Subject: Six-rotor crop-spraying drone for hill farms

Hello,

We are a growers' cooperative with terraced rice and vegetables. Knapsack spraying is wearing our members out, and tractors can't reach the plots. We want a battery-powered six-rotor spraying drone with a 10 litre cassette tank. We expect to take 500 a year.

It should put down 10 litres per hectare in bands about 5 m wide, at up to 20 km/h, and neighbouring bands must join. We need 12 minutes of flight from a full tank and a full battery. Our chargers are for 44.4 V lithium packs. For gusts between the terraces, the rotors should be able to lift 1.4 times the full weight. It flies up and down the rows without turning round, so it has to notice trees and poles both ahead and behind.

It travels in a small van. The space behind the seats is 900 mm long, 700 mm wide and 900 mm high. One person must fold it by hand, without tools. Two people lift it out, so with its battery and an empty tank it may weigh 23 kg at most. Opened, it must fit a landing place 2.5 m square, on ground that slopes up to 10 degrees.

Tank and battery are changed at the field's edge by someone in wet gloves, again without tools. It works in rain, mud and its own spray and is hosed down afterwards, so the electrics need IP55.

The builder is a light-machinery works that assembles by hand at benches. It has no laminating room, so anything in laminated fibre must be bought ready made.

Please send us your proposal with the reasons for it.

Kind regards,
Purchasing, Hill Growers' Cooperative

---

**1. What the rotors must lift**

The mass budget is 18.7 kg with battery and empty tank. An estimate from the pieces as drawn comes nearer 21.1 kg, so I size with that. With 10 kg of liquid the craft weighs 31.1 kg × 9.81 = 305 N, or 51 N a rotor. The brief's factor of 1.4 asks for 71 N a rotor.

A failed drive asks for more. Its opposite is then throttled back, and four rotors at 78 N would give 312 N against 305 N, which is no real reserve. I therefore set the peak at 90 N. Four rotors then give 360 N, or 1.18 times the full weight, to keep the craft level and land it, though it can't hold its heading. I load every arm with that peak:
- side arm, 573 mm from rotor to rail: 52 N m
- corner arm, 475 mm from rotor to its seat: 43 N m.

For a hard landing I assume 3 g, which is 229 N a leg. Legs, welds and leg bolts have yet to be checked for it.

**2. Rotor size is set by the folded craft**

Large rotors save power. A 2.5 m square would take 800 mm rotors on 850 mm arms, which need about 14% less power than 691 mm rotors. But the arms fold downward. The side hinge pins are 591 mm above the floor and 480 mm from their motors, which leaves 60 mm under a folded motor. To keep that gap over stones and stubble, arms 117 mm longer need legs 117 mm longer, and the craft would then be 903 mm high. I keep 691 mm rotors. The closest axes are 736 mm apart, so the discs clear each other by 45 mm.

**3. Thrust holds the arms open**

Arms that fold sideways lose on length. A side motor swung back reaches 530 mm behind the middle, and the control box reaches 388 mm ahead, which makes 918 mm. Arms that fold down fit.

The pin lies 13 mm below the arm's axis, so thrust presses the butt faces together and no latch carries flight load. A sprung sleeve laps 14 mm over the bracket and only stops the arm from dropping. Pulling it out 15 mm frees the fold. Friction linings give about 3.3 N m of drag. Over 92 degrees that absorbs 5.3 J, against about 5 J from an arm that is let go. Wet linings may fall short, so a drop test must settle the disc springs' force.

The tubes are bought carbon fibre, 28 × 25 mm. At the root's mouth a side tube sees 90 N × 411 mm = 37 N m, or 47 MPa. The same tube in aluminium would weigh 109 g instead of 62 g. The hinge pin holds the arm with about 90 N × 480 mm / 28 mm = 1.5 kN, which is 15 MPa beside the bush, the tongue's weakest section. Notch effect and fatigue in wet polyamide must still be worked out.

**4. Liquid in the middle, battery behind**

The tank hangs between two rails with its middle 22 mm from the craft's centre. Against liquid at the centre itself, that offset moves the full craft's centre of mass by about 7 mm (22 × 10/31.1). With the tank in the battery's place, 125 mm back, that would be about 40 mm.

The tank's shoulders rest on four padded saddles, and two leaf catches keep it down. A moulded tube ties its broad faces, so that liquid does not bulge them and jam the tank. A hand-latched self-closing coupling frees the outlet.

The battery drops into a bay whose tapered tongues centre it before its plug enters. A key post refuses a reversed pack. A sprung bolt with a 12 degree wedge holds it down.

**5. A frame of two rails and two moulded blocks**

The rails are aluminium box, 20 × 45 × 1.5 mm. If a side arm's moment splits both ways along its rail, the twist gives 25.8 N m / (2 × 805 mm² × 1.5 mm) = 11 MPa. Glass-filled polyamide end blocks plug into the rails, carry the corner arms and hold one power board each in a sealed well. Metal sleeves take the pull of the rail bolts and bracket screws, because polyamide creeps.

The skids are bent 20 mm aluminium tube with welded side braces. Cross braces tie the legs and carry the radars. The skids' flat length reaches 200 mm either way. With the centre of mass put over the middle, 650 mm above the ground, the craft tips at 17 degrees.

**6. Direct drives and folding blades**

Each disc has 0.375 m². At 51 N the ideal power is 51^1.5 / √(2 × 1.2 × 0.375) = 384 W. With an assumed rotor efficiency of 0.65 the shaft needs 590 W, which is 1.8 N m at 3,100 rpm. At 90 N the same working gives about 3.2 N m. An 8114 outer-rotor motor, rated at 1.8 N m with a peak of 3 N m, would have nothing to spare in hover and fall short at the peak. The bought 8118 has a stack of 18 mm instead of 14 mm, is rated at 2.3 N m and peaks at 3.8 N m. Landing on four rotors takes 2.7 N m from each, which is over the rating, so the heating during the descent must be worked out. A gearbox would allow smaller motors, but add mass and wear in the wet.

Two 6901 bearings carry the shaft. A spring preloads them with 100 N, more than the peak thrust. The motor stands on its driver's die-cast case, whose finned rim cools the driver.

Blades are bought in carbon fibre, since the works can't laminate. At peak thrust a blade sees about 45 N × 210 mm = 9.5 N m at its neck, which bends the 18 × 4.2 mm section with about 230 MPa before centrifugal pull relieves it. Moulded polyamide would not stand that for long in the wet. Each turns on a steel bush and swings in beside the arm for folding.

**7. Current, cables and water**

With motors and drivers assumed 92% efficient, loaded hover takes about 3.85 kW, or 87 A at 44.4 V. A drive at 90 N takes 34 A. Six drives at 35 A make 210 A, so connector and battery manager are 250 A parts. Each power board has its own 8 AWG pair from the battery's socket.

One 7 mm cable runs through each arm with a plug at both ends, so a drive comes off without soldering. A spiral in it gives the 20 mm that folding needs. Screwed lids have gaskets with fixed squeeze, and the wells and drives have duckbill drains.

**8. Spraying and seeing**

A 5 m band at 20 km/h covers 0.167 ha a minute, which needs 1.7 l/min. The pump is rated at 5 l/min. Two nozzles hang under the side arms, 1,352 mm apart, in the rotors' downwash. One radar looks forward and one back. An RTK receiver with two antennas 500 mm apart gives position and heading, so that bands can join.

**How the pieces are made**
- Hinge, arm and motor-carrier pieces, end blocks and clamps: injection moulded, as arm pieces alone run to 3,000 a year. Walls are thin and drafted. Hinge slots and tongues are milled to width afterwards.
- Driver case: die-cast, then bored for both bearings in one set-up.
- Tank: rotationally moulded HDPE with a 3 mm wall, because its tie and hollow handle rule out a core.
- Deck, trays, radar carrier and hangers: laser-cut and bent, with no tools to pay back at 500 to 2,000 a year.
- Rails, braces and leg sockets: sawn and drilled in jigs. Skids: bent, then welded to their side braces.
- Bells, hubs and hub plates: milled. Shafts and metal sleeves: turned.
- Bought: motors, bearings, carbon tubes and blades, cells, pump, valves, nozzles, radars and connectors.

**Assembly and service**
1. Build the skids with pump tray, cross braces and radars.
2. Build rails and end blocks with their hinge brackets, then bolt frame, legs and battery guides together.
3. Fit battery tray, power boards, control box and deck.
4. Pin on the arms. Close each drive on the bench, draw out the arm's cable, plug it in and fit the drive.
5. Bolt the battery lugs and shut the wells, with the battery's latch under the rear lid's screws. Then fit antennas and covers.
6. Fit hubs and blades, then battery and tank.

For service, four cheek screws, their dowels and one plug release a drive. Four hub screws and two blade bolts release the hub plate, and the blades then lift off.

**Check against the brief**
- 10 litres: about 10.2 litres to the brim (850 cm² × 12.4 cm, less tie and rounded edges). Thin; to be measured, and the tank made taller if short.
- 23 kg: 18.7 kg budgeted and about 21.1 kg as drawn, which leaves 1.9 kg; to be weighed.
- Open, 2.5 m square: met, 2.16 × 1.97 m.
- Folded, 900 × 700 × 900 mm: met, about 800 × 600 × 790 mm.
- Lift of 1.4: 6 × 90 / 305 = 1.77 by calculation; to be tested.
- 12 minutes: 799 Wh at 3.05 kW, the mean with half a tank, gives 12.6 minutes from 80% of the charge. Thin; to be tested. If it fails, the cells must grow.
- 44.4 V: met, 2 × 22.2 V. A lead from your chargers to the pack isn't in the model yet; which plug do they have?
- 10 litres per hectare: the pump's rating covers it. Band width and joining: to be tested.
- 20 km/h: met. Even 1 m² of front drags only about 19 N, which a 6 degree tilt overcomes even with an empty tank.
- Obstacles ahead and behind: both ways covered; detection of thin poles to be tested.
- 10 degree slope: met. It takes 650 × tan 10° = 115 of the 200 mm, and cells and manager (5.2 kg) shift the centre of mass by only about 31 mm.
- Folding and changes without tools: met, as sleeves, latch, catches and coupling work by hand. Handling in wet gloves: to be tested.
- IP55: to be tested. The motors, battery connector, pump, valves, radars, arm lamps, antennas and deck units have no rating yet and need one.
- No laminating: met, tubes and blades are bought.
- 500 a year: not shown; the bench hours must be worked out.

A weak spot that stays open:
- The polyamide blocks and brackets let a rotor rise by an estimated 8 mm at peak thrust. Metal ones would be stiffer and heavier. They become necessary if a calculation with wet polyamide shows that the flight control can't cope.
Tests that must be passed before release, as a failure could hurt someone:
- The blades' life on this hub is unproven. They must pass overspeed and endurance runs behind a guard, dry and soaked.
- Landing on four rotors rests on a calculation, 360 N against 305 N. A test with a full tank and one drive stopped must show that the craft stays level and lands.

design.py (build123d, millimetres) builds the pieces and their assembly, and ends with product, the parts list, where each made piece names the folder of its shop programs. Its other words: bodies: what moves as one, the first standing still; joins: how the copies of a body hold; joints: a tree, each at 0 in the pose drawn; stops: copies that meet at the end of a range; springs: their two ends; cables: drawn only; order: each copy with the way it comes from, and how far; show: about six seconds of the product at work; bends: pressed aside as the other moves; carries: the load of its use; yearly: how many are made in a year; spec: the ratings, loads, sizes and flows of such a product; drives: what moves each axis; tools: tool points with their payload; balances: it walks, flies, swims or balances. Part 1 of 5:

FILE: design.py
"""Six-rotor crop-spraying drone with a 10 litre cassette tank. The nose points to -y, the side arms lie along x."""

import functools
import math

from build123d import *


DRAFT = 1
SLIGHT = 0.6  # draft of deep cores and seats
CAST_DRAFT = 1.5
CLEAR = {3: 3.4, 4: 4.5, 5: 5.5}  # clearance holes
PILOT = 2.3  # for 2.9 tapping screws
RIVET_D, RIVET_BORE, RIVET_TAIL = 3.2, 3.3, 3.2  # blind rivets, as set

# Frame: two rails and two end blocks
RAIL_X, RAIL_W, RAIL_H, RAIL_WALL, RAIL_END = 150, 20, 45, 1.5, 172
RAIL_TOP = 632
RAIL_BOTTOM = RAIL_TOP - RAIL_H
RAIL_IN, RAIL_OUT = RAIL_X - RAIL_W / 2, RAIL_X + RAIL_W / 2
RAIL_BOLT_Z, RAIL_BOLT_PITCH = 599, 35
BAY_Y = 125  # middle of the battery bay, and the first rail bolt
RAIL_BOLT_Y = (BAY_Y, BAY_Y + RAIL_BOLT_PITCH)
BLOCK_WALL, BLOCK_FLOOR, BLOCK_IN, BLOCK_NOSE, BLOCK_LEG_X = 4, 2.5, 203, 262, 125
SEAT_HALF, NOSE_HALF = 34, 60
PLUG_END, PLUG_PLAY, PLUG_LEAD, SLEEVE_D = 116, 0.3, 1, 8
PLUG_DUCT, PLUG_DUCT_END = (4.6, 592.6, 626.2), 192  # half width, floor and ceiling at its narrow end
CORNER_FROM, CORNER_FLOOR, CORNER_CEILING, CORNER_TOP = 81.2, 590.4, 630.1, 633.6  # the boxed corners behind the brackets' seats
PLUG_POCKET = (144.5, 159.3, 175, 189)  # it cores out roof and floor at the plug's root
CORNER_HATCH = [(140.5, PLUG_DUCT_END), (155.2, PLUG_DUCT_END), (155.2, 202), (161, 213), (161, 225), (140.5, 225)]
FLUTE_Y, FLUTE_PITCH, FLUTE_W, FLUTE_SLOPE, FLUTE_Z, FLUTE_DEPTH = 175.5, 7.5, 4.8, 10, (592, 629), 3.2
END_FLUTES = [[(173.6, FLUTE_Z[0]), (182.8, FLUTE_Z[0]), (175.2, 620), (173.6, 620)], [(202.3, 612.5), (204.1, 612.5), (204.1, FLUTE_Z[1]), (198, FLUTE_Z[1])]]
BLOCK_PORTS, GROMMET = [(-101, 226), (101, 226)], (20, 16)  # cable ways
WELL_X, WELL_WALL, WELL_FROM, WELL_DRAIN = 80, 3, 204.5, (20, 232)  # the sealed well of the power board
WELL_BOSS, WELL_COLLAR, WELL_PILOT = 8, 4.6, 13
WELL_SCREWS = [(s * x, y) for x in (28, 68) for y in (208.5, 256.5) for s in (-1, 1)]
SEAL_Y, SEAL_Z = (216, 247), 597  # the notch for a slit cable seal in each end of the well
SEAL_WAYS = {"corner arm": (7, 223.5, 604), "side arm": (7, 240.5, 604), "plus": (7, 230, 612.5), "minus": (7, 241, 612.5), "link": (3, 230, 625), "deck": (3, 222, 625),
             "battery": (3, 238, 622), "pump": (5, 222, 617), "radar": (3.5, 232, 617), "valves": (3.5, 238, 622)}  # diameter, y, z
SEALS = {"Rear arm seal": ("corner arm", "side arm"), "Rear inlet seal": ("corner arm", "plus", "minus", "battery", "link"),
         "Front arm seal": ("corner arm", "side arm", "link", "deck", "radar"), "Front inlet seal": ("corner arm", "plus", "minus", "deck", "pump", "valves")}
PDB_SIZE, PDB_Y, PDB_Z = (94, 38), 232.5, 598
PDB_HOLES = [(x, y) for x in (-27, 31) for y in (-14.5, 14.5)]  # they fit one way round only
PDB_POLES = {"Plus": (5, -29.5, -3.3), "Minus": (4, -38, 10)}  # thread, x and y of the battery's terminals; the lugs can't be swapped
TERMINAL_PINS, TERMINAL_HOLE = [(2.54 * (i - 1.5), 2.54 * (k - 1.5)) for i in range(4) for k in range(4)], 1.6
TERMINAL, LUG_T, LUG_L, LUG_BARREL = (10, 11), 1.5, 23, (8, 12)
PDB_ARMS, ARM_PLUG_L, ARM_PLUG_Z = [(1, -8.5), (-1, -8.5), (1, 8.5)], 21, 4.2  # end and y of the lying sockets for both corner arms and the side arm
PDB_OUTLETS = [(x, -13) for x in (-13, -2.5)]
PDB_LINK, PDB_FLIGHT_BUS = (-15.5, 14), [(x, 14) for x in (-4, 6.5, 17)]
PDB_ARM_BUS, PDB_PAYLOAD_BUS = [(x, 6) for x in (-16.5, -7, 2.5)], [(13.5, 6), (25, 6), (25, -2)]
DECK_T, DECK_Y = 1.5, (-186, -90)
DECK_RIVETS, RIVET_SLOT = [(x, y) for x in (-RAIL_X, RAIL_X) for y in (-135, -107)], 5.6
MEMBER_Y, MEMBER_Z, MEMBER_RIVET_Y, MEMBER_RIVET_Z = 46, (590, 630), 62, (596, 625)
SADDLE_Y, SADDLE_W, SADDLE_T, SADDLE_GUIDE, SADDLE_Z = (-MEMBER_RIVET_Y, 25), 22, 2.5, 122.5, (589, 632.8)  # the tank's seats and side guides
SEAT_PAD = (11, 22)

# Arms: x runs outward from the hinge's butt face
AZIMUTHS = (0, 60, 120, 180, 240, 300)
SIDE_ARMS, CORNER_ARMS, FRONT_ARMS = (0, 3), (1, 2, 4, 5), (4, 5)
SIDE_REACH, SIDE_Z = 733, 604
CORNER_REACH, CORNER_Z, CORNER_SEAT, CANT = 739, 614, 264, 3
BRACKET_L, BRACKET_FLANGE, BRACKET_HALF_H, BRACKET_BEAM_END = 118, (4.5, 33), 18, -36
BRACKET_BOLTS = [(y, z) for y in (-26.5, 26.5) for z in (-10, 10)]
GUSSET = [(-BRACKET_L, 21, -17.5, 27, 4), (BRACKET_BEAM_END, 17.5, -17.5, 18.5, 6.5)]  # side bracket: x, half width, bottom, top, bevel
GUSSET_ROOM = [(-BRACKET_L, 18, -14.5, 24, 2.5), (BRACKET_BEAM_END + 0.5, 13.5, -13.5, 14, 7)]
GUSSET_SLOT = (-96, -47, -6, 6)
DUCT = (33, 11.6)  # cable duct through the bracket
FLANGE_WEBS, WEB_ROOT = [(-19.2, -15.3, -56), (-2, 2, -80)], 12  # bottom, top and reach of the webs that lead the bolts' pull into the beam
NUT_PLATE, RAIL_PORT_D = (63, 30, 6), 20
PLATE_RIVETS, RIVET_RECESS = [(-26.5, 0), (26.5, 0)], (7, 1.2)
BRACKET_SLEEVE_D, BRACKET_SLEEVE_BORE, BRACKET_GRIP, SEAT_WALL = 7, 5.2, 4.25, BLOCK_WALL + 0.3  # steel sleeves take the screws' pull off the polyamide
SPIGOT_D, SPIGOT_BORE = 38, 30
PIN_X, PIN_Z, PIN_D, BUSH_D, BUSH_L = -25, -13, 6, 8, 7
TONGUE_HALF, TONGUE_FLANGE, FOLD = 7.5, 3.6, 92
EAR_GAP, EAR_HALF, EAR_BACK, EAR_FRONT, EAR_BOTTOM, EAR_TOP = 8.15, 12.55, -38, -16, -26, -4
SLOT_BACK, TONGUE_STOCK = PIN_X - TONGUE_HALF - 0.45, 0.25  # slot and tongue are milled to width
PIN_L, PIN_HEAD, PIN_THREAD = 30, (10, 4.5), (5, 9.5)  # ISO 7379 shoulder screw
# The lock nut draws the disc springs to 1320 N, of which 210 close the ears' 0.05 mm on two linings: 3.3 N m of drag at a friction of 0.25.
DRAG_WASHER, BUSH_PROUD = (2 * TONGUE_HALF, BUSH_D + 0.1, 0.6), 0.4  # bonded to the tongue round the ends of its bushes
PIN_SHIM, DISC_STACK = (14, 6.2, 1), (12.5, 6.2, 4.4)
ROOT_HEAD, ROOT_L, ROOT_TAIL_D, ROOT_FLOOR, ROOT_BORE = 12, 44, 34, 10, 27
ROOT_RIVETS, ROOT_SINK = [(24, 1), (34, -1)], 6.6  # x and side of the rivets that hold and clock the tube
LOCK_DRAIN_X, LOCK_DRAIN_D, LOCK_RIM, LOCK_FLAT = 17, 3, (7, 0.5), 0.9  # a step round the mouth, and a flat for the fingers on each flank
LOCK_FROM, LOCK_TO, LOCK_D, LOCK_WEB, LOCK_TRAVEL = -14, 48, 45.5, 2.5, 15
SPRING_D, SPRING_WIRE, SPRING_FREE = 38.6, 1.6, 54
SPRING_L = ROOT_L - ROOT_HEAD - LOCK_WEB
STOP_RING_D, STOP_RING_L = 40.6, 5
TUBE_D, TUBE_BORE, GLUE_GAP, SOCKET_GAP = 28, 25, 0.1, 0.3

# Drive: x runs outward, from the motor's axis at the height of the tube's axis
COLLAR_FROM, TUBE_END, COLLAR_D, RIVET_X = -150, -122, 34, -138
CARRIER_PORT, CARRIER_PORT_Z = 19, -2.5  # the arm cable is drawn through it, plug first
CHEEK_Y, CHEEK_TOP, CHEEK_END, CHEEK_BOLTS = 36, 13, -56, (-90, -66)
CHEEK_POCKET, CHEEK_BOSS = (-85, 18, 1.4), 10.5  # end, height and depth of the pocket round the outer screw's boss
CHEEK_DOWEL_D, CHEEK_DOWEL_L = 6, 7  # hollow dowels carry the drive
CASE_R, CASE_RIM_R, CASE_Z, CASE_DECK, CASE_TOP, CASE_WALL = 48, 50, -15, -8, 8, 2.5
CASE_CEILING = CASE_DECK - 2
CASE_TAIL = [(-30, -32), (-30, 32), (-96, 32), (-106, 20), (-106, -20), (-96, -32)]
LUG_R, LUG_ANGLES = CASE_RIM_R + 1, (45, 125, 235, 315)
CASE_LUGS = [(LUG_R * math.cos(math.radians(a)), LUG_R * math.sin(math.radians(a))) for a in LUG_ANGLES]
LID_SCREWS = [*CASE_LUGS, (-100.6, 18.6), (-100.6, -18.6)]
LUG_D, FIN_PITCH, FINS = 8, 10, 27
TOWER_D, TOWER_TOP, TOWER_SHOULDER, TOWER_LIP = 30, 17.5, 3, 21
BEARING, BEARING_SEAT, BEARING_SLIDE = (12, 24, 6), 23.985, 24.01  # 6901-2RS: the upper one in an N7 seat, the lower one slides in H7
BEARING_Z = (-5, 10)
SPACER_L = BEARING_Z[1] - BEARING_Z[0] - BEARING[2]
PRELOAD_H, SNAP_RING, SNAP_GROOVE, SNAP_Z = 1.5, (24.8, 21.3, 1), 1.1, BEARING_Z[0] - 1.2  # wave spring, and snap ring SB 24 under the lower bearing
CABLE_PORT_D, CABLE_PORT_Z, CABLE_PORT_L = 14, -3, 5.5  # M14 x 1, for the drive's socket
DRIVE_SOCKET, DRIVE_PLUG = (17, 3, 11.6, 9), (16, 24)  # across flats, height of the hexagon, diameter and length of the nose; diameter and length
LID_DRAIN, LAMP_PORT, LAMP_LEAD_D = (35, 0), (-82, 12.5), 2
PHASE_X, PHASE_Y, PHASE_D, PHASE_LEAD_D = -33, (-14, 0, 14), 4.2, 3.6
PHASE_BOSS, PHASE_SEAL = 10.6, (6, 6)  # each lead's seal stands in a boss above the water on the deck
DECK_RIB_T, DECK_RIB_TOP, DECK_RIB_Y, DECK_RIB_END = 4, -0.5, 29.5, 20  # ribs carry the motor on from the case's tail
GASKET_T, GASKET_GAP, STANDOFF_D = 1, 0.8, 5.2  # a boss round each screw limits the squeeze to a fifth
LID_Z, LID_FLANGE, LID_BOTTOM, LID_WALL = CASE_Z - GASKET_GAP, 2.5, -29, 1.8
BOARD_T, BOARD_CORNER, BOARD_HOLE = 1.6, 2, 3.2
TOWER_RIBS = [(180, CASE_R + 2, 4.6), (157, 33, 3), (-157, 33, 3), (0, 40, 2.6)]  # angle, reach, thickness; water runs off past their ends
ESC_X, ESC_HALF_W, PAD_T, PAD_GAP = (-88, 30), 28.5, 2, 1.5
PAD_X, PAD_HALF_W = (-29, -13), 20.5  # behind the switches and shunts, between the two middle screws
ESC_HOLES = [(x, s * y) for x, y in ((-66, 19), (-21, 24.6), (25, 19)) for s in (-1, 1)]
ESC_LEADS, ESC_LEAD_D = [(-83.5, 3.5), (-83.5, -3.5)], 2.85
ESC_Z = CASE_CEILING - PAD_GAP
MOTOR_R, IRON_R, MAGNET_R, STATOR_R = 45, 43.5, 41, 40.5
STACK_Z, SLOTS, POLES = (3, 21), 36, 42
BELL_SEAT, BELL_TOP, BELL_DECK, SPOKES = 24, 27.5, 25, 6
BELL_BOSS, BELL_HUB, BELL_LIP, BELL_SPIGOT_R = (7.5, BEARING_Z[1] + BEARING[2]), (16, 22.5), (41.8, 22), IRON_R - 0.03  # radius and height
SHAFT_HEAD, SHAFT_END, SHAFT_BORE, SHAFT_TAP = (15, 3.5), -4.7, (7, 17), 11
HUB_BASE, HUB_BLOCK, HUB_PLATE_T, HUB_SCREW_XY, HUB_PLATE_HOLE = 6, 13.3, 4, 8.5, 10
HUB_SCREWS = [(x, y) for x in (-HUB_SCREW_XY, HUB_SCREW_XY) for y in (-HUB_SCREW_XY, HUB_SCREW_XY)]
HUB_POCKET, HUB_POCKET_DEPTH = [(5, 1.5), (21, 11.6), (5, 12.6)], 1
ROTOR_D, PIVOT_R, PIVOT_D, ROOT_R, BLADE_T, WASHER_T, BLADE_SWING, BLADE_STOWED = 691, 24, 8, 10, 4.5, 0.5, 92, 80
WAVE_GAP = 0.7  # working height of the wave spring that keeps the friction on each blade
HUB_H = HUB_BASE + BLADE_T + 2 * WASHER_T + WAVE_GAP
HUB_TOP = BELL_TOP + HUB_H + HUB_PLATE_T
BLADE_Z = BELL_TOP + HUB_BASE + WASHER_T + BLADE_T / 2
BLADE_FROM = 11.5
BLADE_SECTIONS = [  # evenly spaced from root to tip: leading edge, trailing edge, thickness, edge land, pitch angle
    (9, -9, 4.2, 3, 0), (13, -15, 4.5, 1.5, 14), (17.5, -23, 4.4, 1, 20), (18.5, -24.5, 4.1, 1, 20), (18, -24, 3.7, 1, 17.5), (16.5, -22.5, 3.3, 1, 15),
    (15, -20.5, 3, 1, 13.5), (13.5, -18.5, 2.6, 1, 12.5), (11.5, -16.5, 2.2, 1, 11.5), (9.5, -14, 1.9, 1, 11), (7, -11, 1.6, 1, 10)]
BLADE_STATIONS = [(BLADE_FROM + k * (ROTOR_D / 2 - PIVOT_R - BLADE_FROM) / (len(BLADE_SECTIONS) - 1), *section) for k, section in enumerate(BLADE_SECTIONS)]
HANGER_T, HANGER_Z, HANGER_X = 3, -35.5, -57
STEM_L, STEM_D, STEM_HEAD, STEM_PORT, STEM_THREAD, STEM_BORE = 72, 15, (20, 24), -37, (10, 9), 4
STEM_FLAT, STEM_FLAT_W = 6, 14  # seat of the hose fitting's sealing ring

# Landing gear
LEG_D, LEG_WALL, BRACE_D, BRACE_WALL = 20, 1.5, 16, 1.2
SKID_X, SKID_Y, KNEE_X, KNEE_Y, KNEE_Z, LEG_END = 287, 301, 157, 206, 573, 118
KNEE_R, FOOT_R = 40, 85
SKID_H = math.hypot(SKID_X - KNEE_X, KNEE_Z - LEG_D / 2)
LEAN = math.degrees(math.atan2(SKID_X - KNEE_X, KNEE_Z - LEG_D / 2))
SOCKET_Y, SOCKET_L, SOCKET_T, SOCKET_BOSS, SOCKET_BORE = sum(RAIL_BOLT_Y) / 2, 53, 4, 13.5, 20.3
SOCKET_LIP, COVER_SCREW_Z = (170.8, 635, 643), 639
SIDE_BRACE_Z, CROSS_Z, CROSS_FROM, CROSS_BOLTS, CROSS_SHORT = 432, 197, 14, (30, 66), 15
CLAMP_GAP, CLAMP_EAR, CLAMP_BOLT, CLAMP_SEAT = 0.5, -19, 36, 12
SHEET_T, PLATE_T = 2, 3
BRACE_SLEEVE, BRACE_SLEEVE_HOLE = (7, 4.5, 13.8), 7.1  # takes the bolt's pull off the tube
RADAR_SIZE, RADAR_Y, RADAR_Z, RADAR_SCREW_X, RADAR_SCREW_Z = (156, 28, 66), 83, 137, 35, (128, 150)
TRAY_BARS, TRAY_BAR_W = (-196, -120), 20
TRAY_Z = SIDE_BRACE_Z + BRACE_D / 2
PUMP_AT, PUMP_SCREWS = (30, -172), [(x, y) for x in (-26, 26) for y in (-8, 26)]
VALVE_AT, VALVE_SCREWS = (50, TRAY_BARS[0]), (-14, 14)
HOSE_CLIP, HOSE_CLIP_Y, HOSE_DROP, HOSE_RISE = (15, 16, 29), -103, 18, 24  # a clip under each side brace leads the hose to its arm

# Tank: x and z as fitted, y from its parting plane
TANK_Y, TANK_HALF, TANK_WALL, TANK_EDGE, TANK_PAD_T = -22, 65, 3, 15, 2
TANK_SEAT, TANK_BOTTOM, SPOUT_EDGE = RAIL_TOP + TANK_PAD_T, 376, 2.5
NECK_X, NECK_Z, NECK_TILT, NECK_H = 100, 739, 18, 25.8
NECK_D, NECK_CORE, NECK_PITCH, NECK_MOUTH = 95, 91, 6, 78  # DIN 96 canister thread
THREAD_START, THREAD_PLAY, THREAD_CREST, THREAD_ANGLE, CAP_RELIEF = 7.5, 0.5, 1.5, 45, (17, 25)
TIE_AT, TIE_D, TIE_EDGE = (0, 535), (50, 36), 10  # a moulded tube ties the two faces, so that the full tank keeps its thickness
SUMP_X, SUMP_Z, SUMP_D, OUTLET_D = 75, 356, 40, 16
NOTCH_X, NOTCH_Z, NOTCH_R, NOTCH_SLOPE = 118, 576.5, 4, 25  # the catches' groove in each flank
CATCH_T, CATCH_R = 0.8, 3.2
CATCH_Z, CATCH_RIVETS, CATCH_W, CATCH_KNEE, CATCH_ARM, CATCH_TOE, CATCH_ANGLE = 626, (-5, 5), 26, 8, 47.5, 9, 26
CAP_R, CAP_H, CAP_SKIRT, CAP_WALL, CAP_RIBS, CAP_SEAL_T, VENT_D = 67, 30, 14, 2.5, 6, 2, 6

# Battery, 255 x 149 x 221
PACK_HALF, PACK_BOTTOM, PACK_SEAM, PACK_SHOULDER, PACK_HOOD, PACK_TOP, PACK_WALL = (127.5, 74.5), 484, 640, 657, 674, 705, 2
HANDLE_Y = 62.5
HANDLE_SCREW_X, HANDLE_SCREW_Y = 107, -15  # each screw stands on the line from the grip to the hanging pack
HANDLE_ROWS = [(120, -62, 5.5, PACK_HOOD), (111, -32, 5, 689), (95, -12, 4.5, PACK_TOP)]  # half length, front, back, height
GRIP_ROOM, BUTTON_AT, BUTTON_D, PACK_VENT_AT, PACK_VENT_D = (62, 10), (-70, -40), 12, (0, -48), 24
PACK_PLUG, PLUG_CHAMFER, PLUG_SCREW = (18, 48, 26), 1.5, 31
PLUG_ROOM, PLUG_CEILING, KEY_Y = (-16, 16, -43, 60), 513, 52  # the plug lies 3 mm inside the base; only the room's long end takes the key post
GROOVE_X, GROOVE_HALF, GROOVE_TAPER, GROOVE_TOP = 121, 9.5, 2.5, 590  # a tapered groove in each end centres the pack before the plug enters
GUIDE_T, GUIDE_HALF, GUIDE_Z, GUIDE_POST, GUIDE_PLAY = 3, 45, (460, 634.5), 33, 0.5
GUIDE_SLEEVE_D, GUIDE_LIP, GUIDE_LEDGE, GUIDE_MOUTH = 9, 6, 2.5, 628  # steel sleeves take the rail bolts' pull; a lip rests on the rail, and the tray on a ledge
BAY_BOLT_Y, BAY_BOLT_Z, BAY_EDGE, BAY_SOCKET_SCREW, ISOLATOR_D, BAY_PADS = 15, 471, 8, 35, 7, (105, 45)
LATCH_W, LATCH_H, LATCH_TRAVEL, LEDGE_Z = 28, 10, 9, 643  # a sprung bolt behind the handle locks the pack
LATCH_WEDGE, LATCH_TAKE_UP = 12, 5  # its self-locking wedge runs 5 mm further or less far in, and so holds a pack tight that sits 1 mm low or high
LATCH_NOSE, LATCH_FACE, LATCH_LUG, LATCH_TOP, LATCH_WALL = 191.5, 205, (243, 247), 672, 2.5  # a long tail keeps the bolt from cocking when the tab is pulled
LATCH_SPRING_D, LATCH_SPRING_WIRE, LATCH_SPRING_L, LATCH_SPRING_FREE, LATCH_BORE, LATCH_RECESS = 7.5, 0.7, 24, 35, (8, 13.5), 1

# Control box: outlines in x and z, depths forward of the middle
BOX_FRONT, BOX_FLANGE, BOX_WALL, FACE, FACE_FLOOR, APRON = 345, 3, 2, 388, 374, 360
BOX_GASKET_T, BOX_GASKET_GAP = 3, 2  # closed-cell sponge, squeezed by a third
BOX_LID = BOX_FRONT + BOX_GASKET_GAP
BOX_BODY = [(60, 459), (68, 467), (68, 630), (44, 654)]
BOX_RIM = [(68, 452), (78, 462), (78, 642), (53, 665)]
BOX_APRON = [(62, 457), (69, 464), (69, 560)]
BOX_BEZEL = [(46, 516), (68, 536), (68, 640), (47, 660)]
BOX_PANEL, BOX_RIBS, BOX_SEAM_Z = [(BOX_FRONT, 469), (292, 469), (280, 479), (280, 502), (292, 512), (BOX_FRONT, 513)], (522, 532, 596), 546
BEZEL_RIBS = [(s * x, z) for s in (-1, 1) for x, z in ((67.5, BOX_SEAM_Z), (67.5, 612), (57, 649.5))]
BOX_SCREWS = [(s * x, z) for s in (-1, 1) for x, z in ((73.5, 480), (73.5, 546), (73.5, 612), (64, 653), (32, 453.5))]
BOX_BOLTS, BOX_PORT_Z, BOX_PORT_D = [(x, z) for x in (-42, 42) for z in (608, 623)], 614, 16
BOX_LEAD_R, BOX_LEAD_D, BOX_VENT_Z = 4, 3.5, 472
SLITS, SLIT = [z + dz for z in (557.5, 585.5, 613.5) for dz in (-5.5, 5.5)], (82, 3)
LAMP_Z, LAMP_SIZE, LAMP_DEPTH = 586, (86, 100), 363
LAMP_HOLES = [(x, z) for x in (-28, 28) for z in (-45, 45)]
FC_Z, FC_SIZE, FC_BOSS, DAMPER_H = 530, (100, 100), 272, 8
FC_HOLES = [(x, z) for x in (-44, 44) for z in (-44, 44)]

# Covers
COVER_RIM, COVER_WALL, COVER_X, COVER_EAVE, COVER_TOP = 634, 2, 173, 646, 652
HORN = [(COVER_X, 195), (169, 243), (190, 288), (149, 312), (96, 268)]
FRONT_PLAN = [(156, 97), (COVER_X, 112), *HORN, (88, 270), (83, 341)]
REAR_PLAN = [(130, 202), (130, 52), (158, 52), (COVER_X, 66), *HORN]
ROOF = {  # distance ahead of the middle: creases from the crown outward
    90: [(0, 672), (48, 670), (62, 665), (102, 662), (200, 645)],
    175: [(0, 679), (42, 677), (70, 666), (118, 659), (200, 645)],
    250: [(0, 674), (36, 672), (78, 661), (142, 654), (200, 646)],
    350: [(0, 666), (48, 665), (82, 654), (150, 647), (200, 643)]}
WINDOW, WINDOW_BORDER = [(31, -318), (12, -250)], [(38, -321), (13, -230)]
ANTENNA_X, ANTENNA_Y, ANTENNA_Z, ANTENNA_H = 61, -308, 663, 72


def tan(degrees):
    return math.tan(math.radians(degrees))


def both_sides(half):
    """A closed outline from its right half."""
    return [*half, *[(-x, y) for x, y in reversed(half) if x]]


def box_points(x0, x1, y0, y1):
    return [(x0, y0), (x1, y0), (x1, y1), (x0, y1)]


def inset(points, by):
    """The outline with every side moved inward."""
    pairs = list(zip(points, [*points[1:], points[0]]))
    hand = math.copysign(1, sum(a[0] * b[1] - b[0] * a[1] for a, b in pairs))
    normals = [Vector(a[1] - b[1], b[0] - a[0]).normalized() * hand for a, b in pairs]
    moved = [Vector(p) + (m + n) * (by / (1 + m.dot(n))) for p, m, n in zip(points, [normals[-1], *normals], normals)]
    return [(p.X, p.Y) for p in moved]


def outline(points, height=0, plane=Plane.XY):
    return Face(Wire.make_polygon([plane.from_local_coords((x, y, height)) for x, y in points]))


def rounded(points, radii, height=0, plane=Plane.XY):
    """An outline with a radius at each corner."""
    face = outline(points, height, plane)
    for (x, y), radius in zip(points, radii if isinstance(radii, list) else [radii] * len(points)):
        if radius:
            face = face.fillet_2d(radius, [face.vertices().sort_by_distance(plane.from_local_coords((x, y, height)))[0]])
    return face


def stepped(points, levels, plane=Plane.XY, mode=Mode.ADD):
    """A ruled loft of one outline through levels of (height, inset)."""
    return loft([outline(inset(points, by), height, plane) for height, by in levels], ruled=True, mode=mode)


def drafted(points, start, end, draft=DRAFT, plane=Plane.XY, mode=Mode.ADD):
    """A prism that narrows from start to end."""
    return stepped(points, [(start, 0), (end, abs(end - start) * tan(draft))], plane, mode)


def parted(points, half, draft=DRAFT, plane=Plane.XZ, mode=Mode.ADD):
    """A prism that narrows to both sides of its parting plane."""
    return stepped(points, [(-half, half * tan(draft)), (0, 0), (half, half * tan(draft))], plane, mode)


def turned(profile, plane=Plane.XY, mode=Mode.ADD):
    """A profile of (radius, height), revolved about the plane's normal."""
    face = Face(Wire.make_polygon([plane.from_local_coords((r, 0, h)) for r, h in profile]))
    return revolve(face, Axis(plane.origin, plane.z_dir), mode=mode)


def rod(d, start, end, draft=0, mode=Mode.ADD):
    """A round boss from point to point, at each active location."""
    way = Vector(end) - Vector(start)
    plane = Plane(start, z_dir=way)
    solid = Solid.make_cone(d / 2, d / 2 - way.length * tan(draft), way.length, plane) if draft else Solid.make_cylinder(d / 2, way.length, plane)
    return add(solid, mode=mode)


def hole(d, start, end, draft=0):
    return rod(d, start, end, draft, Mode.SUBTRACT)


def drill(holes):
    """Holes of (diameter, mouth, way, depth)."""
    for d, mouth, way, depth in holes:
        hole(d, mouth, Vector(mouth) + Vector(way) * depth)


def slab(x0, x1, y0, y1, z0, z1, mode=Mode.ADD):
    return add(Solid.make_box(abs(x1 - x0), y1 - y0, z1 - z0, Plane((min(x0, x1), y0, z0))), mode=mode)


def facing(point, way):
    """The place of a screw or nut: its z points this way."""
    return Plane(point, z_dir=way).location


def allowance(t, angle=90, radius=None):
    """Flat length of a bend; the radius is one thickness unless given."""
    return math.radians(abs(angle)) * (radius + 0.5 * t if radius else 1.38 * t)


def bend_line(outside, t):
    """Where the line of a square bend lies in the flat, for a flange whose outer face stands at outside."""
    return outside - 2 * t + allowance(t) / 2


def unfolded(outside, height, t):
    """Where a point of that flange lies in the flat; height counts from the base's outer face."""
    return outside + height - 4 * t + allowance(t)


def folded(blank, t, bends, radius=None):
    """The blank bent along lines of (from, to, angle), outermost first; each flange lies to the left of its line."""
    piece = Solid.extrude(blank.face(), (0, 0, t))
    for start, end, angle in bends:
        along, width = Vector(end) - Vector(start), allowance(t, angle, radius)
        zone = Plane(start, x_dir=along, z_dir=(0, 0, 1))
        zone = zone.shift_origin(zone.origin - zone.y_dir * width / 2)
        room = lambda y: Solid.make_box(along.length, 1000, 1000, Plane(zone.from_local_coords((0, y, -500)), zone.x_dir, zone.z_dir))
        axis = Axis(zone.from_local_coords((0, 0, t + (radius or t) if angle > 0 else -(radius or t))), zone.x_dir * math.copysign(1, angle))
        section = max(Compound((piece & room(0)).solids()).faces(), key=lambda f: -f.center().dot(zone.y_dir))
        flange = (piece & room(width)).translate(-zone.y_dir * width).rotate(axis, abs(angle))
        piece = (piece - room(0)).fuse(Solid.revolve(section, abs(angle), axis), flange).clean()
    return piece


def leg_point(z):
    """On the axis of the leg at +x, +y."""
    foot, knee = Vector(SKID_X, SKID_Y, LEG_D / 2), Vector(KNEE_X, KNEE_Y, KNEE_Z)
    return foot + (knee - foot) * ((z - foot.Z) / (knee.Z - foot.Z))


LEG_UP = (leg_point(KNEE_Z) - leg_point(0)).normalized()
SIDE_BRACE_AT, CROSS_AT = leg_point(SIDE_BRACE_Z), leg_point(CROSS_Z)
CROSS_R, CROSS_ANGLE = math.hypot(CROSS_AT.X, CROSS_AT.Y), math.degrees(math.atan2(CROSS_AT.Y, CROSS_AT.X))
CROSS_WAY = Vector(-CROSS_AT.X, -CROSS_AT.Y, 0).normalized()
CLAMP_ANGLE = 90 - CROSS_WAY.get_angle(LEG_UP)
CLAMP_WAY = Vector(math.cos(math.radians(CLAMP_ANGLE)), 0, math.sin(math.radians(CLAMP_ANGLE)))
SEATS = [Plane(Vector(CORNER_SEAT, 0, CORNER_Z).rotate(Axis.Z, a), Vector(0, 1, 0).rotate(Axis.Z, a), Vector(1, 0, 0).rotate(Axis.Z, a)) for a in AZIMUTHS[1:3]]
NECK = Plane((NECK_X, 0, NECK_Z), Vector(1, 0, 0).rotate(Axis.Y, NECK_TILT), Vector(0, 0, 1).rotate(Axis.Y, NECK_TILT))
BUTTS = [RAIL_OUT + BRACKET_L if i in SIDE_ARMS else CORNER_SEAT + BRACKET_L for i in range(6)]
CANTS = [0 if i in SIDE_ARMS else CANT * (-1) ** i for i in range(6)]
ARM_LENGTHS = [(SIDE_REACH if i in SIDE_ARMS else CORNER_REACH) - BUTTS[i] for i in range(6)]


# Arm and hinge

BRACKET_ROOT = -BRACKET_L


def lock_radius(x):
    """Spigot and root lie on one cone, which has the draft of the sleeve's bore."""
    return SPIGOT_D / 2 + (ROOT_HEAD - x) * tan(SLIGHT)


def spigot_room():
    with BuildPart() as room:
        rod(SPIGOT_BORE, (0, 0, 0), (BRACKET_BEAM_END + 0.5, 0, 0), DRAFT)
        drafted(box_points(-20, 20, -20, EAR_TOP), BRACKET_BEAM_END, EAR_FRONT, SLIGHT, Plane.YZ, Mode.SUBTRACT)
        # The back of the gap between the ears stops the fold. The drag washers take up the 5 J of an arm that is let go.
        drafted(box_points(-EAR_GAP, EAR_GAP, -50, 0), 0, SLOT_BACK, SLIGHT, Plane.YZ)
    return room.part


def bracket_ends(top):
    """Flange, spigot and ears, on the beam that the builder holds."""
    thick, wide = BRACKET_FLANGE
    tip = BRACKET_BEAM_END
    parted(box_points(BRACKET_ROOT - 2, BRACKET_ROOT + thick, FLANGE_WEBS[0][0], top), wide, SLIGHT)
    slab(BRACKET_ROOT - 5, BRACKET_ROOT, -50, 50, -50, 50, Mode.SUBTRACT)
    turned([(0, tip - 2), (SPIGOT_D / 2 - 2, tip - 2), (lock_radius(tip), tip), (lock_radius(0), -0.8), (lock_radius(0) - 0.8, 0), (0, 0)], Plane.YZ)
    parted([(EAR_BACK, PIN_Z), (EAR_BACK, EAR_BOTTOM), (PIN_X - 6, EAR_BOTTOM), (PIN_X + 3, PIN_Z - 8), (EAR_FRONT, PIN_Z - 4), (EAR_FRONT, PIN_Z)], EAR_HALF)  # 3 mm proud of the sleeve
    for side in (-1, 1):  # recesses for the pin's springs and nut
        drafted(box_points(tip + 1.5, PIN_X + 7.5, -30, EAR_TOP - 1.5), side * 21, side * EAR_HALF, plane=Plane.XZ, mode=Mode.SUBTRACT)
    add(spigot_room(), mode=Mode.SUBTRACT)
    drill([(BRACKET_SLEEVE_D, (BRACKET_ROOT, y, z), (1, 0, 0), thick + 1) for y, z in BRACKET_BOLTS])
    drill([(RIVET_RECESS[0], (BRACKET_ROOT, y, z), (1, 0, 0), RIVET_RECESS[1]) for y, z in PLATE_RIVETS])


def flange_web(low, high, reach):
    """A three-cornered web on each side of the beam."""
    wide, foot = BRACKET_FLANGE[1], BRACKET_ROOT + BRACKET_FLANGE[0]
    with BuildPart() as web:
        parted(box_points(BRACKET_ROOT - 2, reach + 2, low, high), wide, SLIGHT)
        extrude(outline([(BRACKET_ROOT, -wide), (foot + 2, -wide), (reach, -WEB_ROOT), (reach + 1, 0), (reach, WEB_ROOT), (foot + 2, wide), (BRACKET_ROOT, wide)]), 50, both=True, mode=Mode.INTERSECT)
    return web.part


def corner_bracket_moulding():
    mouth, tip, top = 22, BRACKET_BEAM_END, BRACKET_HALF_H
    web = BRACKET_ROOT + BRACKET_FLANGE[0] - mouth * tan(SLIGHT)  # the pockets' ends run on from the flange's face without a step
    with BuildPart() as bracket:
        beam = [(20, -9), (20, 9), (13, top - 0.3), (0, top)]
        extrude(outline(both_sides([(0, -top), (15, 0.3 - top), *beam]), BRACKET_ROOT, Plane.YZ), tip - BRACKET_ROOT, (1, 0, 0))
        foot = both_sides([(21.4, BRACKET_ROOT), (21.4, web - 0.2), (20.2, web + 2.2), (19, web + 8)])  # the flange blends into the beam
        extrude(outline([(x, y) for y, x in foot]), top - 2, both=True)
        for side in (-1, 1):
            for low, high in ((8.8, 14.8), (-15.3, -8.8)):
                for slot in ([(web, low), (-72, low), (-66, high), (web, high)], [(-68, low), (EAR_BACK, low), (EAR_BACK, high), (-62, high)]):
                    loft([rounded(inset(slot, (mouth - y) * tan(SLIGHT)), [2, 0, 0, 2] if slot[0][0] == web else 0, side * y, Plane.XZ) for y in (mouth, 1.1)], ruled=True, mode=Mode.SUBTRACT)
        for sizes in (*FLANGE_WEBS, (14.9, top, FLANGE_WEBS[0][2])):
            add(flange_web(*sizes))
        bracket_ends(top)
        drafted(box_points(-DUCT[0] / 2, DUCT[0] / 2, -DUCT[1] / 2, DUCT[1] / 2), BRACKET_ROOT, tip + 0.5, SLIGHT, Plane.YZ, Mode.SUBTRACT)
    return bracket.part


def gusset(rows):
    with BuildPart() as beam:
        loft([outline(both_sides([(0, low), (half - edge, low + 0.3), (half, low + edge), (half, high - edge), (half - edge, high - 0.3), (0, high)]), x, Plane.YZ) for x, half, low, high, edge in rows], ruled=True)
    return beam.part


def side_bracket_moulding():
    with BuildPart() as bracket:
        add(gusset(GUSSET))
        for sizes in FLANGE_WEBS:
            add(flange_web(*sizes))
        bracket_ends(GUSSET[0][3] + 0.5)
        add(gusset(GUSSET_ROOM), mode=Mode.SUBTRACT)
        drafted(box_points(*GUSSET_SLOT), 30, 5, mode=Mode.SUBTRACT)
    return bracket.part


PIN_HOLE = (PIN_D, (PIN_X, EAR_HALF, PIN_Z), (0, -1, 0), 2 * EAR_HALF)


def make_drilled(moulding, holes):
    with BuildPart() as piece:
        add(moulding)
        drill(holes)
    return piece.part


def make_bracket(moulding):
    with BuildPart() as bracket:
        add(moulding)
        slab(SLOT_BACK, 0, -EAR_GAP, EAR_GAP, EAR_BOTTOM, 0, Mode.SUBTRACT)
        drill([PIN_HOLE])
    return bracket.part


def make_corner_bracket():
    return make_bracket(corner_bracket_moulding())


def make_side_bracket():
    return make_bracket(side_bracket_moulding())


def nut_plate_blank():
    with BuildSketch() as blank:
        RectangleRounded(*NUT_PLATE[:2], 2)
        SlotOverall(DUCT[0], RAIL_PORT_D + 1, mode=Mode.SUBTRACT)
    return blank.sketch


def make_nut_plate():
    with BuildPart() as plate:
        extrude(nut_plate_blank(), NUT_PLATE[2])
        with Locations(*BRACKET_BOLTS):
            Hole(2.5)
        with Locations(*PLATE_RIVETS):
            Hole(RIVET_BORE / 2)
    return plate.part


def bracket_sleeve_profile(length, d):
    r, collar = d / 2 - 0.05, d / 2 + 1.5
    return [(r - 0.2, -length), (r, 0.2 - length), (r, 0), (collar, 0), (collar, 1)]


def make_bracket_sleeve(length, d=BRACKET_SLEEVE_D):
    with BuildPart() as sleeve:
        turned([(0, -length), *bracket_sleeve_profile(length, d), (0, 1)])
        Hole(BRACKET_SLEEVE_BORE / 2)
    return sleeve.part


def make_side_bracket_sleeve():
    return make_bracket_sleeve(BRACKET_GRIP)


def make_corner_bracket_sleeve():
    return make_bracket_sleeve(BRACKET_GRIP + SEAT_WALL)


def make_guide_sleeve():
    return make_bracket_sleeve(GUIDE_T, GUIDE_SLEEVE_D)


def tube_socket(floor, mouth):
    """Four ribs centre the tube and keep the glue line even."""
    with BuildPart() as socket:
        rod(TUBE_D + SOCKET_GAP, (floor, 0, 0), (mouth, 0, 0), -SLIGHT)
        with Locations(*[Rot(45 + 90 * k, 0, 0) for k in range(4)]):
            slab(floor, mouth + math.copysign(1.5, floor - mouth), -1, 1, (TUBE_D + GLUE_GAP) / 2, TUBE_D, Mode.SUBTRACT)
    return socket.part


def root_room():
    """The tube's socket, and the cable's way over the tongue."""
    with BuildPart() as room:
        rod(ROOT_BORE, (ROOT_FLOOR, 0, 0), (0, 0, 0), DRAFT)
        drafted(box_points(-20, 20, -20, PIN_Z + TONGUE_HALF + 0.5), 0, ROOT_FLOOR, SLIGHT, Plane.YZ, Mode.SUBTRACT)
        add(tube_socket(ROOT_FLOOR, ROOT_L))
    return room.part


def arm_root_moulding():
    low, high = PIN_Z - TONGUE_HALF, PIN_Z + TONGUE_HALF
    with BuildPart() as root:
        turned([(0, 0), (lock_radius(0), 0), (SPIGOT_D / 2, ROOT_HEAD), (ROOT_TAIL_D / 2, ROOT_HEAD), (ROOT_TAIL_D / 2, ROOT_L - 0.5), (ROOT_TAIL_D / 2 - 0.5, ROOT_L), (0, ROOT_L)], Plane.YZ)
        parted(box_points(0, ROOT_L + 5, -25, 25), 25, SLIGHT, mode=Mode.INTERSECT)  # draft on the butt face
        parted([(PIN_X, low), (4, low), (ROOT_HEAD - 0.3, low + 1.3), (ROOT_HEAD - 0.3, high), (PIN_X, high)], TONGUE_HALF)
        for side in (-1, 1):
            rod(2 * TONGUE_HALF - 0.02, (PIN_X, 0, PIN_Z), (PIN_X, side * (TONGUE_HALF + TONGUE_STOCK), PIN_Z), DRAFT + 0.1)
            drafted(box_points(PIN_X + TONGUE_HALF - 0.3, ROOT_FLOOR - 3, low + TONGUE_FLANGE, high - TONGUE_FLANGE), side * 20, side * 2, SLIGHT, Plane.XZ, Mode.SUBTRACT)
        add(root_room(), mode=Mode.SUBTRACT)
        hole(BUSH_D - 0.5, (PIN_X, -10, PIN_Z), (PIN_X, 10, PIN_Z))
    return root.part


BUSH_HOLE = (BUSH_D, (PIN_X, TONGUE_HALF, PIN_Z), (0, -1, 0), 2 * TONGUE_HALF)
ROOT_HOLES = [(RIVET_BORE, (x, side * ROOT_TAIL_D / 2, 0), (0, -side, 0), 6) for x, side in ROOT_RIVETS]


def make_arm_root():
    with BuildPart() as root:
        add(arm_root_moulding())
        for side in (-1, 1):
            hole(2 * TONGUE_HALF + 1, (PIN_X, side * TONGUE_HALF, PIN_Z), (PIN_X, side * EAR_GAP, PIN_Z))
        drill([BUSH_HOLE, *ROOT_HOLES])
        for _, mouth, inward, _ in ROOT_HOLES:
            turned([(0, 0), (ROOT_SINK / 2, 0), (0, ROOT_SINK / 2)], Plane(mouth, z_dir=inward), Mode.SUBTRACT)
    return root.part


def lock_sleeve_moulding():
    lean, web = tan(SLIGHT), ROOT_HEAD + LOCK_WEB
    step = ROOT_L - LOCK_TRAVEL
    seat, room, wide = lock_radius(ROOT_HEAD) + 0.1, SPRING_D / 2 + 0.4, STOP_RING_D / 2 + 0.15
    inner, outer = (ROOT_HEAD - LOCK_FROM) * lean, (LOCK_TO - ROOT_HEAD) * lean
    rim, drop = LOCK_RIM
    mouth = LOCK_D / 2 - inner - drop
    with BuildPart() as sleeve:
        turned([(seat, ROOT_HEAD), (seat + inner, LOCK_FROM + 0.8), (seat + inner + 0.8, LOCK_FROM), (mouth - 0.5, LOCK_FROM), (mouth, LOCK_FROM + 0.5),
                (mouth + rim * lean, LOCK_FROM + rim), (mouth + rim * lean + drop, LOCK_FROM + rim), (LOCK_D / 2, ROOT_HEAD), (LOCK_D / 2 - outer, LOCK_TO - 0.5), (LOCK_D / 2 - outer - 0.5, LOCK_TO), (wide + (LOCK_TO - step) * lean, LOCK_TO), (wide, step),
                (room + (step - web) * lean, step), (room, web), (ROOT_TAIL_D / 2 + 0.3, web), (ROOT_TAIL_D / 2 + 0.3, ROOT_HEAD)], Plane.YZ)
        for side in (-1, 1):  # grip ribs, which also stiffen the notch
            drafted(box_points(side * 11 - 1.5, side * 11 + 1.5, -24, -18.5), ROOT_HEAD, LOCK_FROM + 2, SLIGHT, Plane.YZ)
            drafted(box_points(side * (LOCK_D / 2 - LOCK_FLAT), side * LOCK_D, -10, 10), ROOT_HEAD - 1, LOCK_FROM, -SLIGHT, Plane.YZ, Mode.SUBTRACT)
        drafted(box_points(-TONGUE_HALF - 0.6, TONGUE_HALF + 0.6, -30, -10), LOCK_FROM, ROOT_HEAD, SLIGHT, Plane.YZ, Mode.SUBTRACT)
    return sleeve.part


LOCK_DRAINS = [(LOCK_DRAIN_D, (LOCK_DRAIN_X, side * LOCK_D / 2, 0), (0, -side, 0), 5) for side in (-1, 1)]


def make_lock_sleeve():
    return make_drilled(lock_sleeve_moulding(), LOCK_DRAINS)


def make_ring(outside, bore, length, edge=0.0):
    with BuildPart() as ring:
        rod(outside, (0, 0, 0), (0, 0, length))
        hole(bore, (0, 0, 0), (0, 0, length))
        if edge:
            chamfer(ring.edges().filter_by(GeomType.CIRCLE), edge)
    return ring.part


def make_lock_spring():
    return make_ring(SPRING_D, SPRING_D - 2 * SPRING_WIRE, SPRING_L)


def make_stop_ring():
    return make_ring(STOP_RING_D, TUBE_D + GLUE_GAP, STOP_RING_L)


def make_arm_tube(arm):
    """Its rivet holes set the rotor's cant."""
    end, rivet = ARM_LENGTHS[arm] + TUBE_END, ARM_LENGTHS[arm] + RIVET_X
    with BuildPart() as tube:
        rod(TUBE_D, (ROOT_FLOOR, 0, 0), (end, 0, 0))
        hole(TUBE_BORE, (ROOT_FLOOR, 0, 0), (end, 0, 0))
        drill([*ROOT_HOLES, (RIVET_BORE, (rivet, 0, 0), Vector(0, 0, 1).rotate(Axis.X, CANTS[arm]), TUBE_D)])
    return tube.part


FORK_ROOM = [(0, -32), (0, 32), (-100, 32), (-118, 14), (-118, -14), (-100, -32)]


RIVET_HOLE = (RIVET_BORE, (RIVET_X, 0, COLLAR_D / 2), (0, 0, -1), 4)
DOWEL_HOLES = [(CHEEK_DOWEL_D, (x, side * CHEEK_Y, 0), (0, -side, 0), CHEEK_DOWEL_L) for x in CHEEK_BOLTS for side in (-1, 1)]


def cheek_openings(side):
    with BuildPart() as openings:
        window = box_points(CHEEK_BOLTS[0] + 6.5, CHEEK_BOLTS[1] - 6.5, -7, 7)
        loft([rounded(inset(window, by), [4.5, 1, 1, 4.5], -side * y, Plane.XZ) for y, by in ((CHEEK_Y + 1, 0), (CHEEK_Y - 5, 0.2))], ruled=True)
        with Locations(*[(x, 0, 0) for x in CHEEK_BOLTS]):
            rod(CHEEK_DOWEL_D - 0.5, (0, side * (CHEEK_Y + 1), 0), (0, side * (CHEEK_Y - 5), 0))
    return openings.part


def cheek_pocket(side):
    end, high, deep = CHEEK_POCKET
    plan = box_points(end, CHEEK_BOLTS[1], -high / 2, high / 2)
    with BuildPart() as pocket:
        loft([rounded(inset(plan, by), [6, 0, 0, 6], -side * y, Plane.XZ) for y, by in ((CHEEK_Y + 1, 0), (CHEEK_Y - deep, 0.1))], ruled=True)
        hole(CHEEK_BOSS, (CHEEK_BOLTS[1], side * (CHEEK_Y - deep), 0), (CHEEK_BOLTS[1], side * (CHEEK_Y + 1), 0), 2)
    return pocket.part

def motor_carrier_moulding():
    fork = [(CHEEK_END, -CHEEK_Y), (CHEEK_END, CHEEK_Y), (-101, CHEEK_Y), (-126, 11), (-126, -11), (-101, -CHEEK_Y)]
    levels = [(CASE_Z, 1.2), (CASE_Z + 1.5, -CASE_Z * tan(SLIGHT)), (0, 0), (CHEEK_TOP - 2, CHEEK_TOP * tan(SLIGHT)), (CHEEK_TOP, 1.8)]
    with BuildPart() as carrier:
        loft([rounded(inset(fork, by), [0, 0, 14 - by, 0, 0, 14 - by], z) for z, by in levels], ruled=True)
        turned([(0, COLLAR_FROM), (COLLAR_D / 2 - 0.6, COLLAR_FROM), (COLLAR_D / 2, COLLAR_FROM + 1), (COLLAR_D / 2, -132), (COLLAR_D / 2 + 1.5, TUBE_END), (COLLAR_D / 2, -116), (0, -116)], Plane.YZ)
        loft([rounded(inset(FORK_ROOM, rise * tan(CAST_DRAFT)), 9, CASE_Z + rise) for rise in (-5, 40)], ruled=True, mode=Mode.SUBTRACT)
        add(tube_socket(TUBE_END, COLLAR_FROM), mode=Mode.SUBTRACT)
        hole(CARRIER_PORT, (TUBE_END, 0, CARRIER_PORT_Z), (-110, 0, CARRIER_PORT_Z), DRAFT)
        for side in (-1, 1):
            add([cheek_openings(side), cheek_pocket(side)], mode=Mode.SUBTRACT)
    return carrier.part


def make_motor_carrier():
    return make_drilled(motor_carrier_moulding(), [RIVET_HOLE, *DOWEL_HOLES])


CHEEK_DOWEL = (CHEEK_DOWEL_D - 0.03, 4.2, CHEEK_DOWEL_L)


def make_cheek_dowel():
    return make_ring(*CHEEK_DOWEL)


# Drive

CASE_SIDE = CASE_TAIL[1][1] + CASE_Z * tan(CAST_DRAFT)  # where the cheeks' screws enter
CASE_BACK = CASE_TAIL[3][0] + (CABLE_PORT_Z - CASE_Z) * tan(CAST_DRAFT)
CABLE_PORT = Plane((CASE_BACK, 0, CABLE_PORT_Z), (0, 1, 0), Vector(-1, 0, 0).rotate(Axis.Y, CAST_DRAFT))  # square to the drafted wall
LID_TAP, ESC_TAP, CHEEK_TAP = 7.5, 5.2, 12.8  # thread depths


def case_room():
    with BuildPart() as room:
        drafted(inset(CASE_TAIL, CASE_WALL), CASE_Z, CASE_TOP - 2, 2)
        with Locations(*LID_SCREWS[4:]):  # bosses, wide enough for the gasket to pass the screws
            hole(9.2, (0, 0, CASE_Z), (0, 0, CASE_TOP), -DRAFT)
        hole(2 * (CASE_R + 3.2), (0, 0, CASE_CEILING), (0, 0, CASE_TOP), -3)
        drafted(box_points(CASE_TAIL[3][0], CASE_BACK + CABLE_PORT_L + 0.4, -16, 16), CASE_TOP, CASE_Z, 2, mode=Mode.SUBTRACT)  # wall for the socket's thread
        rod(2 * (CASE_R - CASE_WALL), (0, 0, CASE_Z), (0, 0, CASE_CEILING), 3)
    return room.part


def driver_case_casting(stock=0.0):
    """As cast, with this much stock on the tower's two seats."""
    with BuildPart() as case:
        drafted(CASE_TAIL, CASE_Z, CASE_TOP, CAST_DRAFT)
        hole(2 * (CASE_R + 1), (0, 0, CASE_DECK), (0, 0, CASE_TOP), -3)
        turned([(0, CASE_Z), (CASE_RIM_R, CASE_Z), (CASE_RIM_R - 0.1, CASE_Z + 2.5), (CASE_R, CASE_Z + 3), (CASE_R - 0.2, CASE_DECK), (0, CASE_DECK)])
        with Locations(*CASE_LUGS):
            rod(LUG_D, (0, 0, CASE_Z), (0, 0, CASE_Z + 11.5), 2)
        for k in range(FINS):
            drafted(box_points(39, CASE_R - 0.4, -1.3, 1.3), CASE_DECK - 1, -0.5, 3, Plane.XY.rotated((0, 0, (k - FINS // 2) * FIN_PITCH)))
        for angle, reach, t in TOWER_RIBS:
            drafted(box_points(TOWER_D / 2, reach, -t / 2, t / 2), CASE_DECK - 1, DECK_RIB_TOP, 3, Plane.XY.rotated((0, 0, angle)))
        for y in (-DECK_RIB_Y, DECK_RIB_Y):
            loft([outline(box_points(-CASE_R + 6, x, y - t / 2, y + t / 2), z) for x, t, z in ((DECK_RIB_END, DECK_RIB_T, CASE_DECK - 1), (-DECK_RIB_END / 2, DECK_RIB_T - 0.9, DECK_RIB_TOP))])
        with Locations(*[(PHASE_X, y) for y in PHASE_Y]):
            rod(PHASE_BOSS, (0, 0, CASE_DECK - 1), (0, 0, DECK_RIB_TOP), 2.5)
        add(case_room(), mode=Mode.SUBTRACT)
        drafted(box_points(CHEEK_BOLTS[1] - 1, -CASE_R - 2.2, -1.5, 1.5), CASE_TOP - 1, CASE_CEILING + 0.5, 2)
        drafted(box_points(CHEEK_BOLTS[1] - 1.4, CHEEK_BOLTS[1] + 1.4, -16, 16), CASE_TOP - 1, -3.5, 2)
        with Locations(*ESC_HOLES[:2]):
            rod(6, (0, 0, ESC_Z), (0, 0, CASE_TOP - 1), -2)
        with Locations(*ESC_HOLES[2:]):
            rod(7, (0, 0, ESC_Z), (0, 0, CASE_CEILING + 1), -3)
            rod(7, (0, 0, CASE_DECK - 1), (0, 0, -3), 3)
        for x in CHEEK_BOLTS:
            for side in (-1, 1):
                drafted(box_points(x - 4.2, x + 4.2, side * 14.5, side * 30.5), CASE_TOP - 1, -4, 2)
        rod(TOWER_D + 6, (0, 0, CASE_DECK - 1), (0, 0, TOWER_SHOULDER), 2)
        rod(TOWER_D + 6 * stock, (0, 0, TOWER_SHOULDER), (0, 0, TOWER_TOP), 2 * bool(stock))
        hole(BEARING_SEAT - 2 * stock, (0, 0, CASE_CEILING), (0, 0, BEARING_Z[1] + BEARING[2] - stock), 2 * bool(stock))
        hole(TOWER_LIP, (0, 0, 0), (0, 0, TOWER_TOP))
    return case.part


def make_driver_case():
    with BuildPart() as case:
        add(driver_case_casting())
        turned([(0, CASE_CEILING), (BEARING[1] / 2 + 0.4, CASE_CEILING), (0, CASE_CEILING + BEARING[1] / 2 + 0.4)], mode=Mode.SUBTRACT)
        hole(BEARING_SLIDE, (0, 0, CASE_CEILING), (0, 0, BEARING_Z[1] - 0.5))
        hole(SNAP_RING[0], (0, 0, SNAP_Z), (0, 0, SNAP_Z + SNAP_GROOVE))
        drill(DOWEL_HOLES)
        for places, z, depth in ((LID_SCREWS, CASE_Z, LID_TAP), (ESC_HOLES, ESC_Z, ESC_TAP)):
            with Locations(*[(x, y, z) for x, y in places]):
                hole(3, (0, 0, 0), (0, 0, depth))
                hole(2.5, (0, 0, 0), (0, 0, depth + 1))
        with Locations(*[facing((x, side * CASE_SIDE, 0), (0, -side, 0)) for x in CHEEK_BOLTS for side in (-1, 1)]):
            hole(4, (0, 0, -1), (0, 0, CHEEK_TAP))
            hole(3.3, (0, 0, 0), (0, 0, CHEEK_TAP + 1.4))
        with Locations(CABLE_PORT):
            hole(CABLE_PORT_D, (0, 0, 1), (0, 0, -CABLE_PORT_L - 2))
        with Locations(*[(PHASE_X, y, DECK_RIB_TOP) for y in PHASE_Y]):
            hole(PHASE_D, (0, 0, 0), (0, 0, CASE_Z))
            hole(PHASE_SEAL[0], (0, 0, 0), (0, 0, -PHASE_SEAL[1]))
    return case.part


def case_footprint():
    with BuildSketch() as plan:
        Circle(CASE_RIM_R)
        add(outline(CASE_TAIL))
        with Locations(*CASE_LUGS):
            Circle(LUG_D / 2 + 1)
        with Locations(*LID_SCREWS):
            Circle(CLEAR[3] / 2, mode=Mode.SUBTRACT)
    return plan.sketch


def gasket_notches(screws, outward):
    """Room for the lid's bosses, open to the outside."""
    for (x, y), angle in zip(screws, outward):
        with Locations(Pos(x, y) * Rot(0, 0, angle) * Pos(5, 0)):
            SlotCenterToCenter(10, STANDOFF_D + 0.4, mode=Mode.SUBTRACT)


def driver_gasket_blank():
    with BuildSketch() as blank:
        Circle(CASE_RIM_R)
        add(outline(CASE_TAIL))
        Circle(CASE_R - 3.5, mode=Mode.SUBTRACT)
        add(outline(box_points(-91, -30, -28, 28)), mode=Mode.SUBTRACT)
        gasket_notches(LID_SCREWS, [*LUG_ANGLES, 160, 200])
    return blank.sketch


def make_flat(blank, t):
    with BuildPart() as flat:
        extrude(blank, t, (0, 0, 1))
    return flat.part


def make_driver_gasket():
    return make_flat(driver_gasket_blank(), GASKET_T)


def lid_dish(wall):
    with BuildPart() as dish:
        turned([(0, LID_Z), (46.5 - wall, LID_Z), (46.3 - wall, -23 + wall / 2), (42 - wall / 2, LID_BOTTOM + wall), (0, LID_BOTTOM + wall)])
        drafted(inset(box_points(-91, -20, -30, 30), wall), LID_Z, LID_BOTTOM + wall, 8)
    return dish.part


def make_driver_lid():
    with BuildPart() as lid:
        extrude(Plane.XY.offset(LID_Z) * case_footprint(), LID_FLANGE, (0, 0, -1))
        add(lid_dish(0))
        with Locations(*LID_SCREWS):
            rod(STANDOFF_D, (0, 0, LID_Z), (0, 0, CASE_Z))
            hole(CLEAR[3], (0, 0, LID_Z), (0, 0, CASE_Z))
        add(lid_dish(LID_WALL), mode=Mode.SUBTRACT)
        drill([(VENT_D, (x, y, LID_BOTTOM), (0, 0, 1), LID_WALL) for x, y in (LID_DRAIN, LAMP_PORT)])
    return lid.part


def make_board(x0, x1, y0, y1, holes, leads=(), lead_d=0):
    with BuildPart() as board:
        extrude(rounded(box_points(x0, x1, y0, y1), BOARD_CORNER), BOARD_T, (0, 0, 1))
        with Locations(*holes):
            Hole(BOARD_HOLE / 2)
        drill([(lead_d, (x, y, 0), (0, 0, 1), BOARD_T) for x, y in leads])
    return board.part


def make_driver_board():
    return make_board(*ESC_X, -ESC_HALF_W, ESC_HALF_W, ESC_HOLES, [*ESC_LEADS, *[(PHASE_X, y) for y in PHASE_Y]], ESC_LEAD_D)


def thermal_pad_blank():
    with BuildSketch() as blank:
        add(rounded(box_points(*PAD_X, -PAD_HALF_W, PAD_HALF_W), 2))
    return blank.sketch


def make_thermal_pad():
    return make_flat(thermal_pad_blank(), PAD_T)


def make_stator():
    low, high = STACK_Z
    with BuildPart() as stator:
        turned([(TOWER_D / 2 + 0.03, TOWER_SHOULDER), (18, TOWER_SHOULDER), (18, 8), (26, 8), (26, low), (30, low), (30, high), (26, high), (26, 10), (18, 10), (18, 15), (TOWER_D / 2 + 0.03, 15)])
        with PolarLocations(0, SLOTS):
            slab(29, STATOR_R - 0.05, -1.9, 1.9, low, high)
            slab(30.5, 38.5, -2.4, 2.4, low - 2.5, high + 2.5)  # coils
    return stator.part


def make_magnet_ring():
    with BuildPart() as ring:
        turned(box_points(IRON_R, MOTOR_R, 1.5, BELL_SEAT))
        with PolarLocations(0, POLES):
            slab(MAGNET_R, IRON_R + 0.2, -2.5, 2.5, *STACK_Z)
    return ring.part


BELL_PROFILE = [(BEARING[0] / 2, BELL_BOSS[1]), BELL_BOSS, (BELL_BOSS[0], BELL_HUB[1]), BELL_HUB, (BELL_HUB[0], BELL_DECK), (BELL_LIP[0], BELL_DECK), BELL_LIP,
                (BELL_SPIGOT_R, BELL_LIP[1]), (BELL_SPIGOT_R, BELL_SEAT), (MOTOR_R, BELL_SEAT), (MOTOR_R, BELL_TOP), (BEARING[0] / 2, BELL_TOP)]
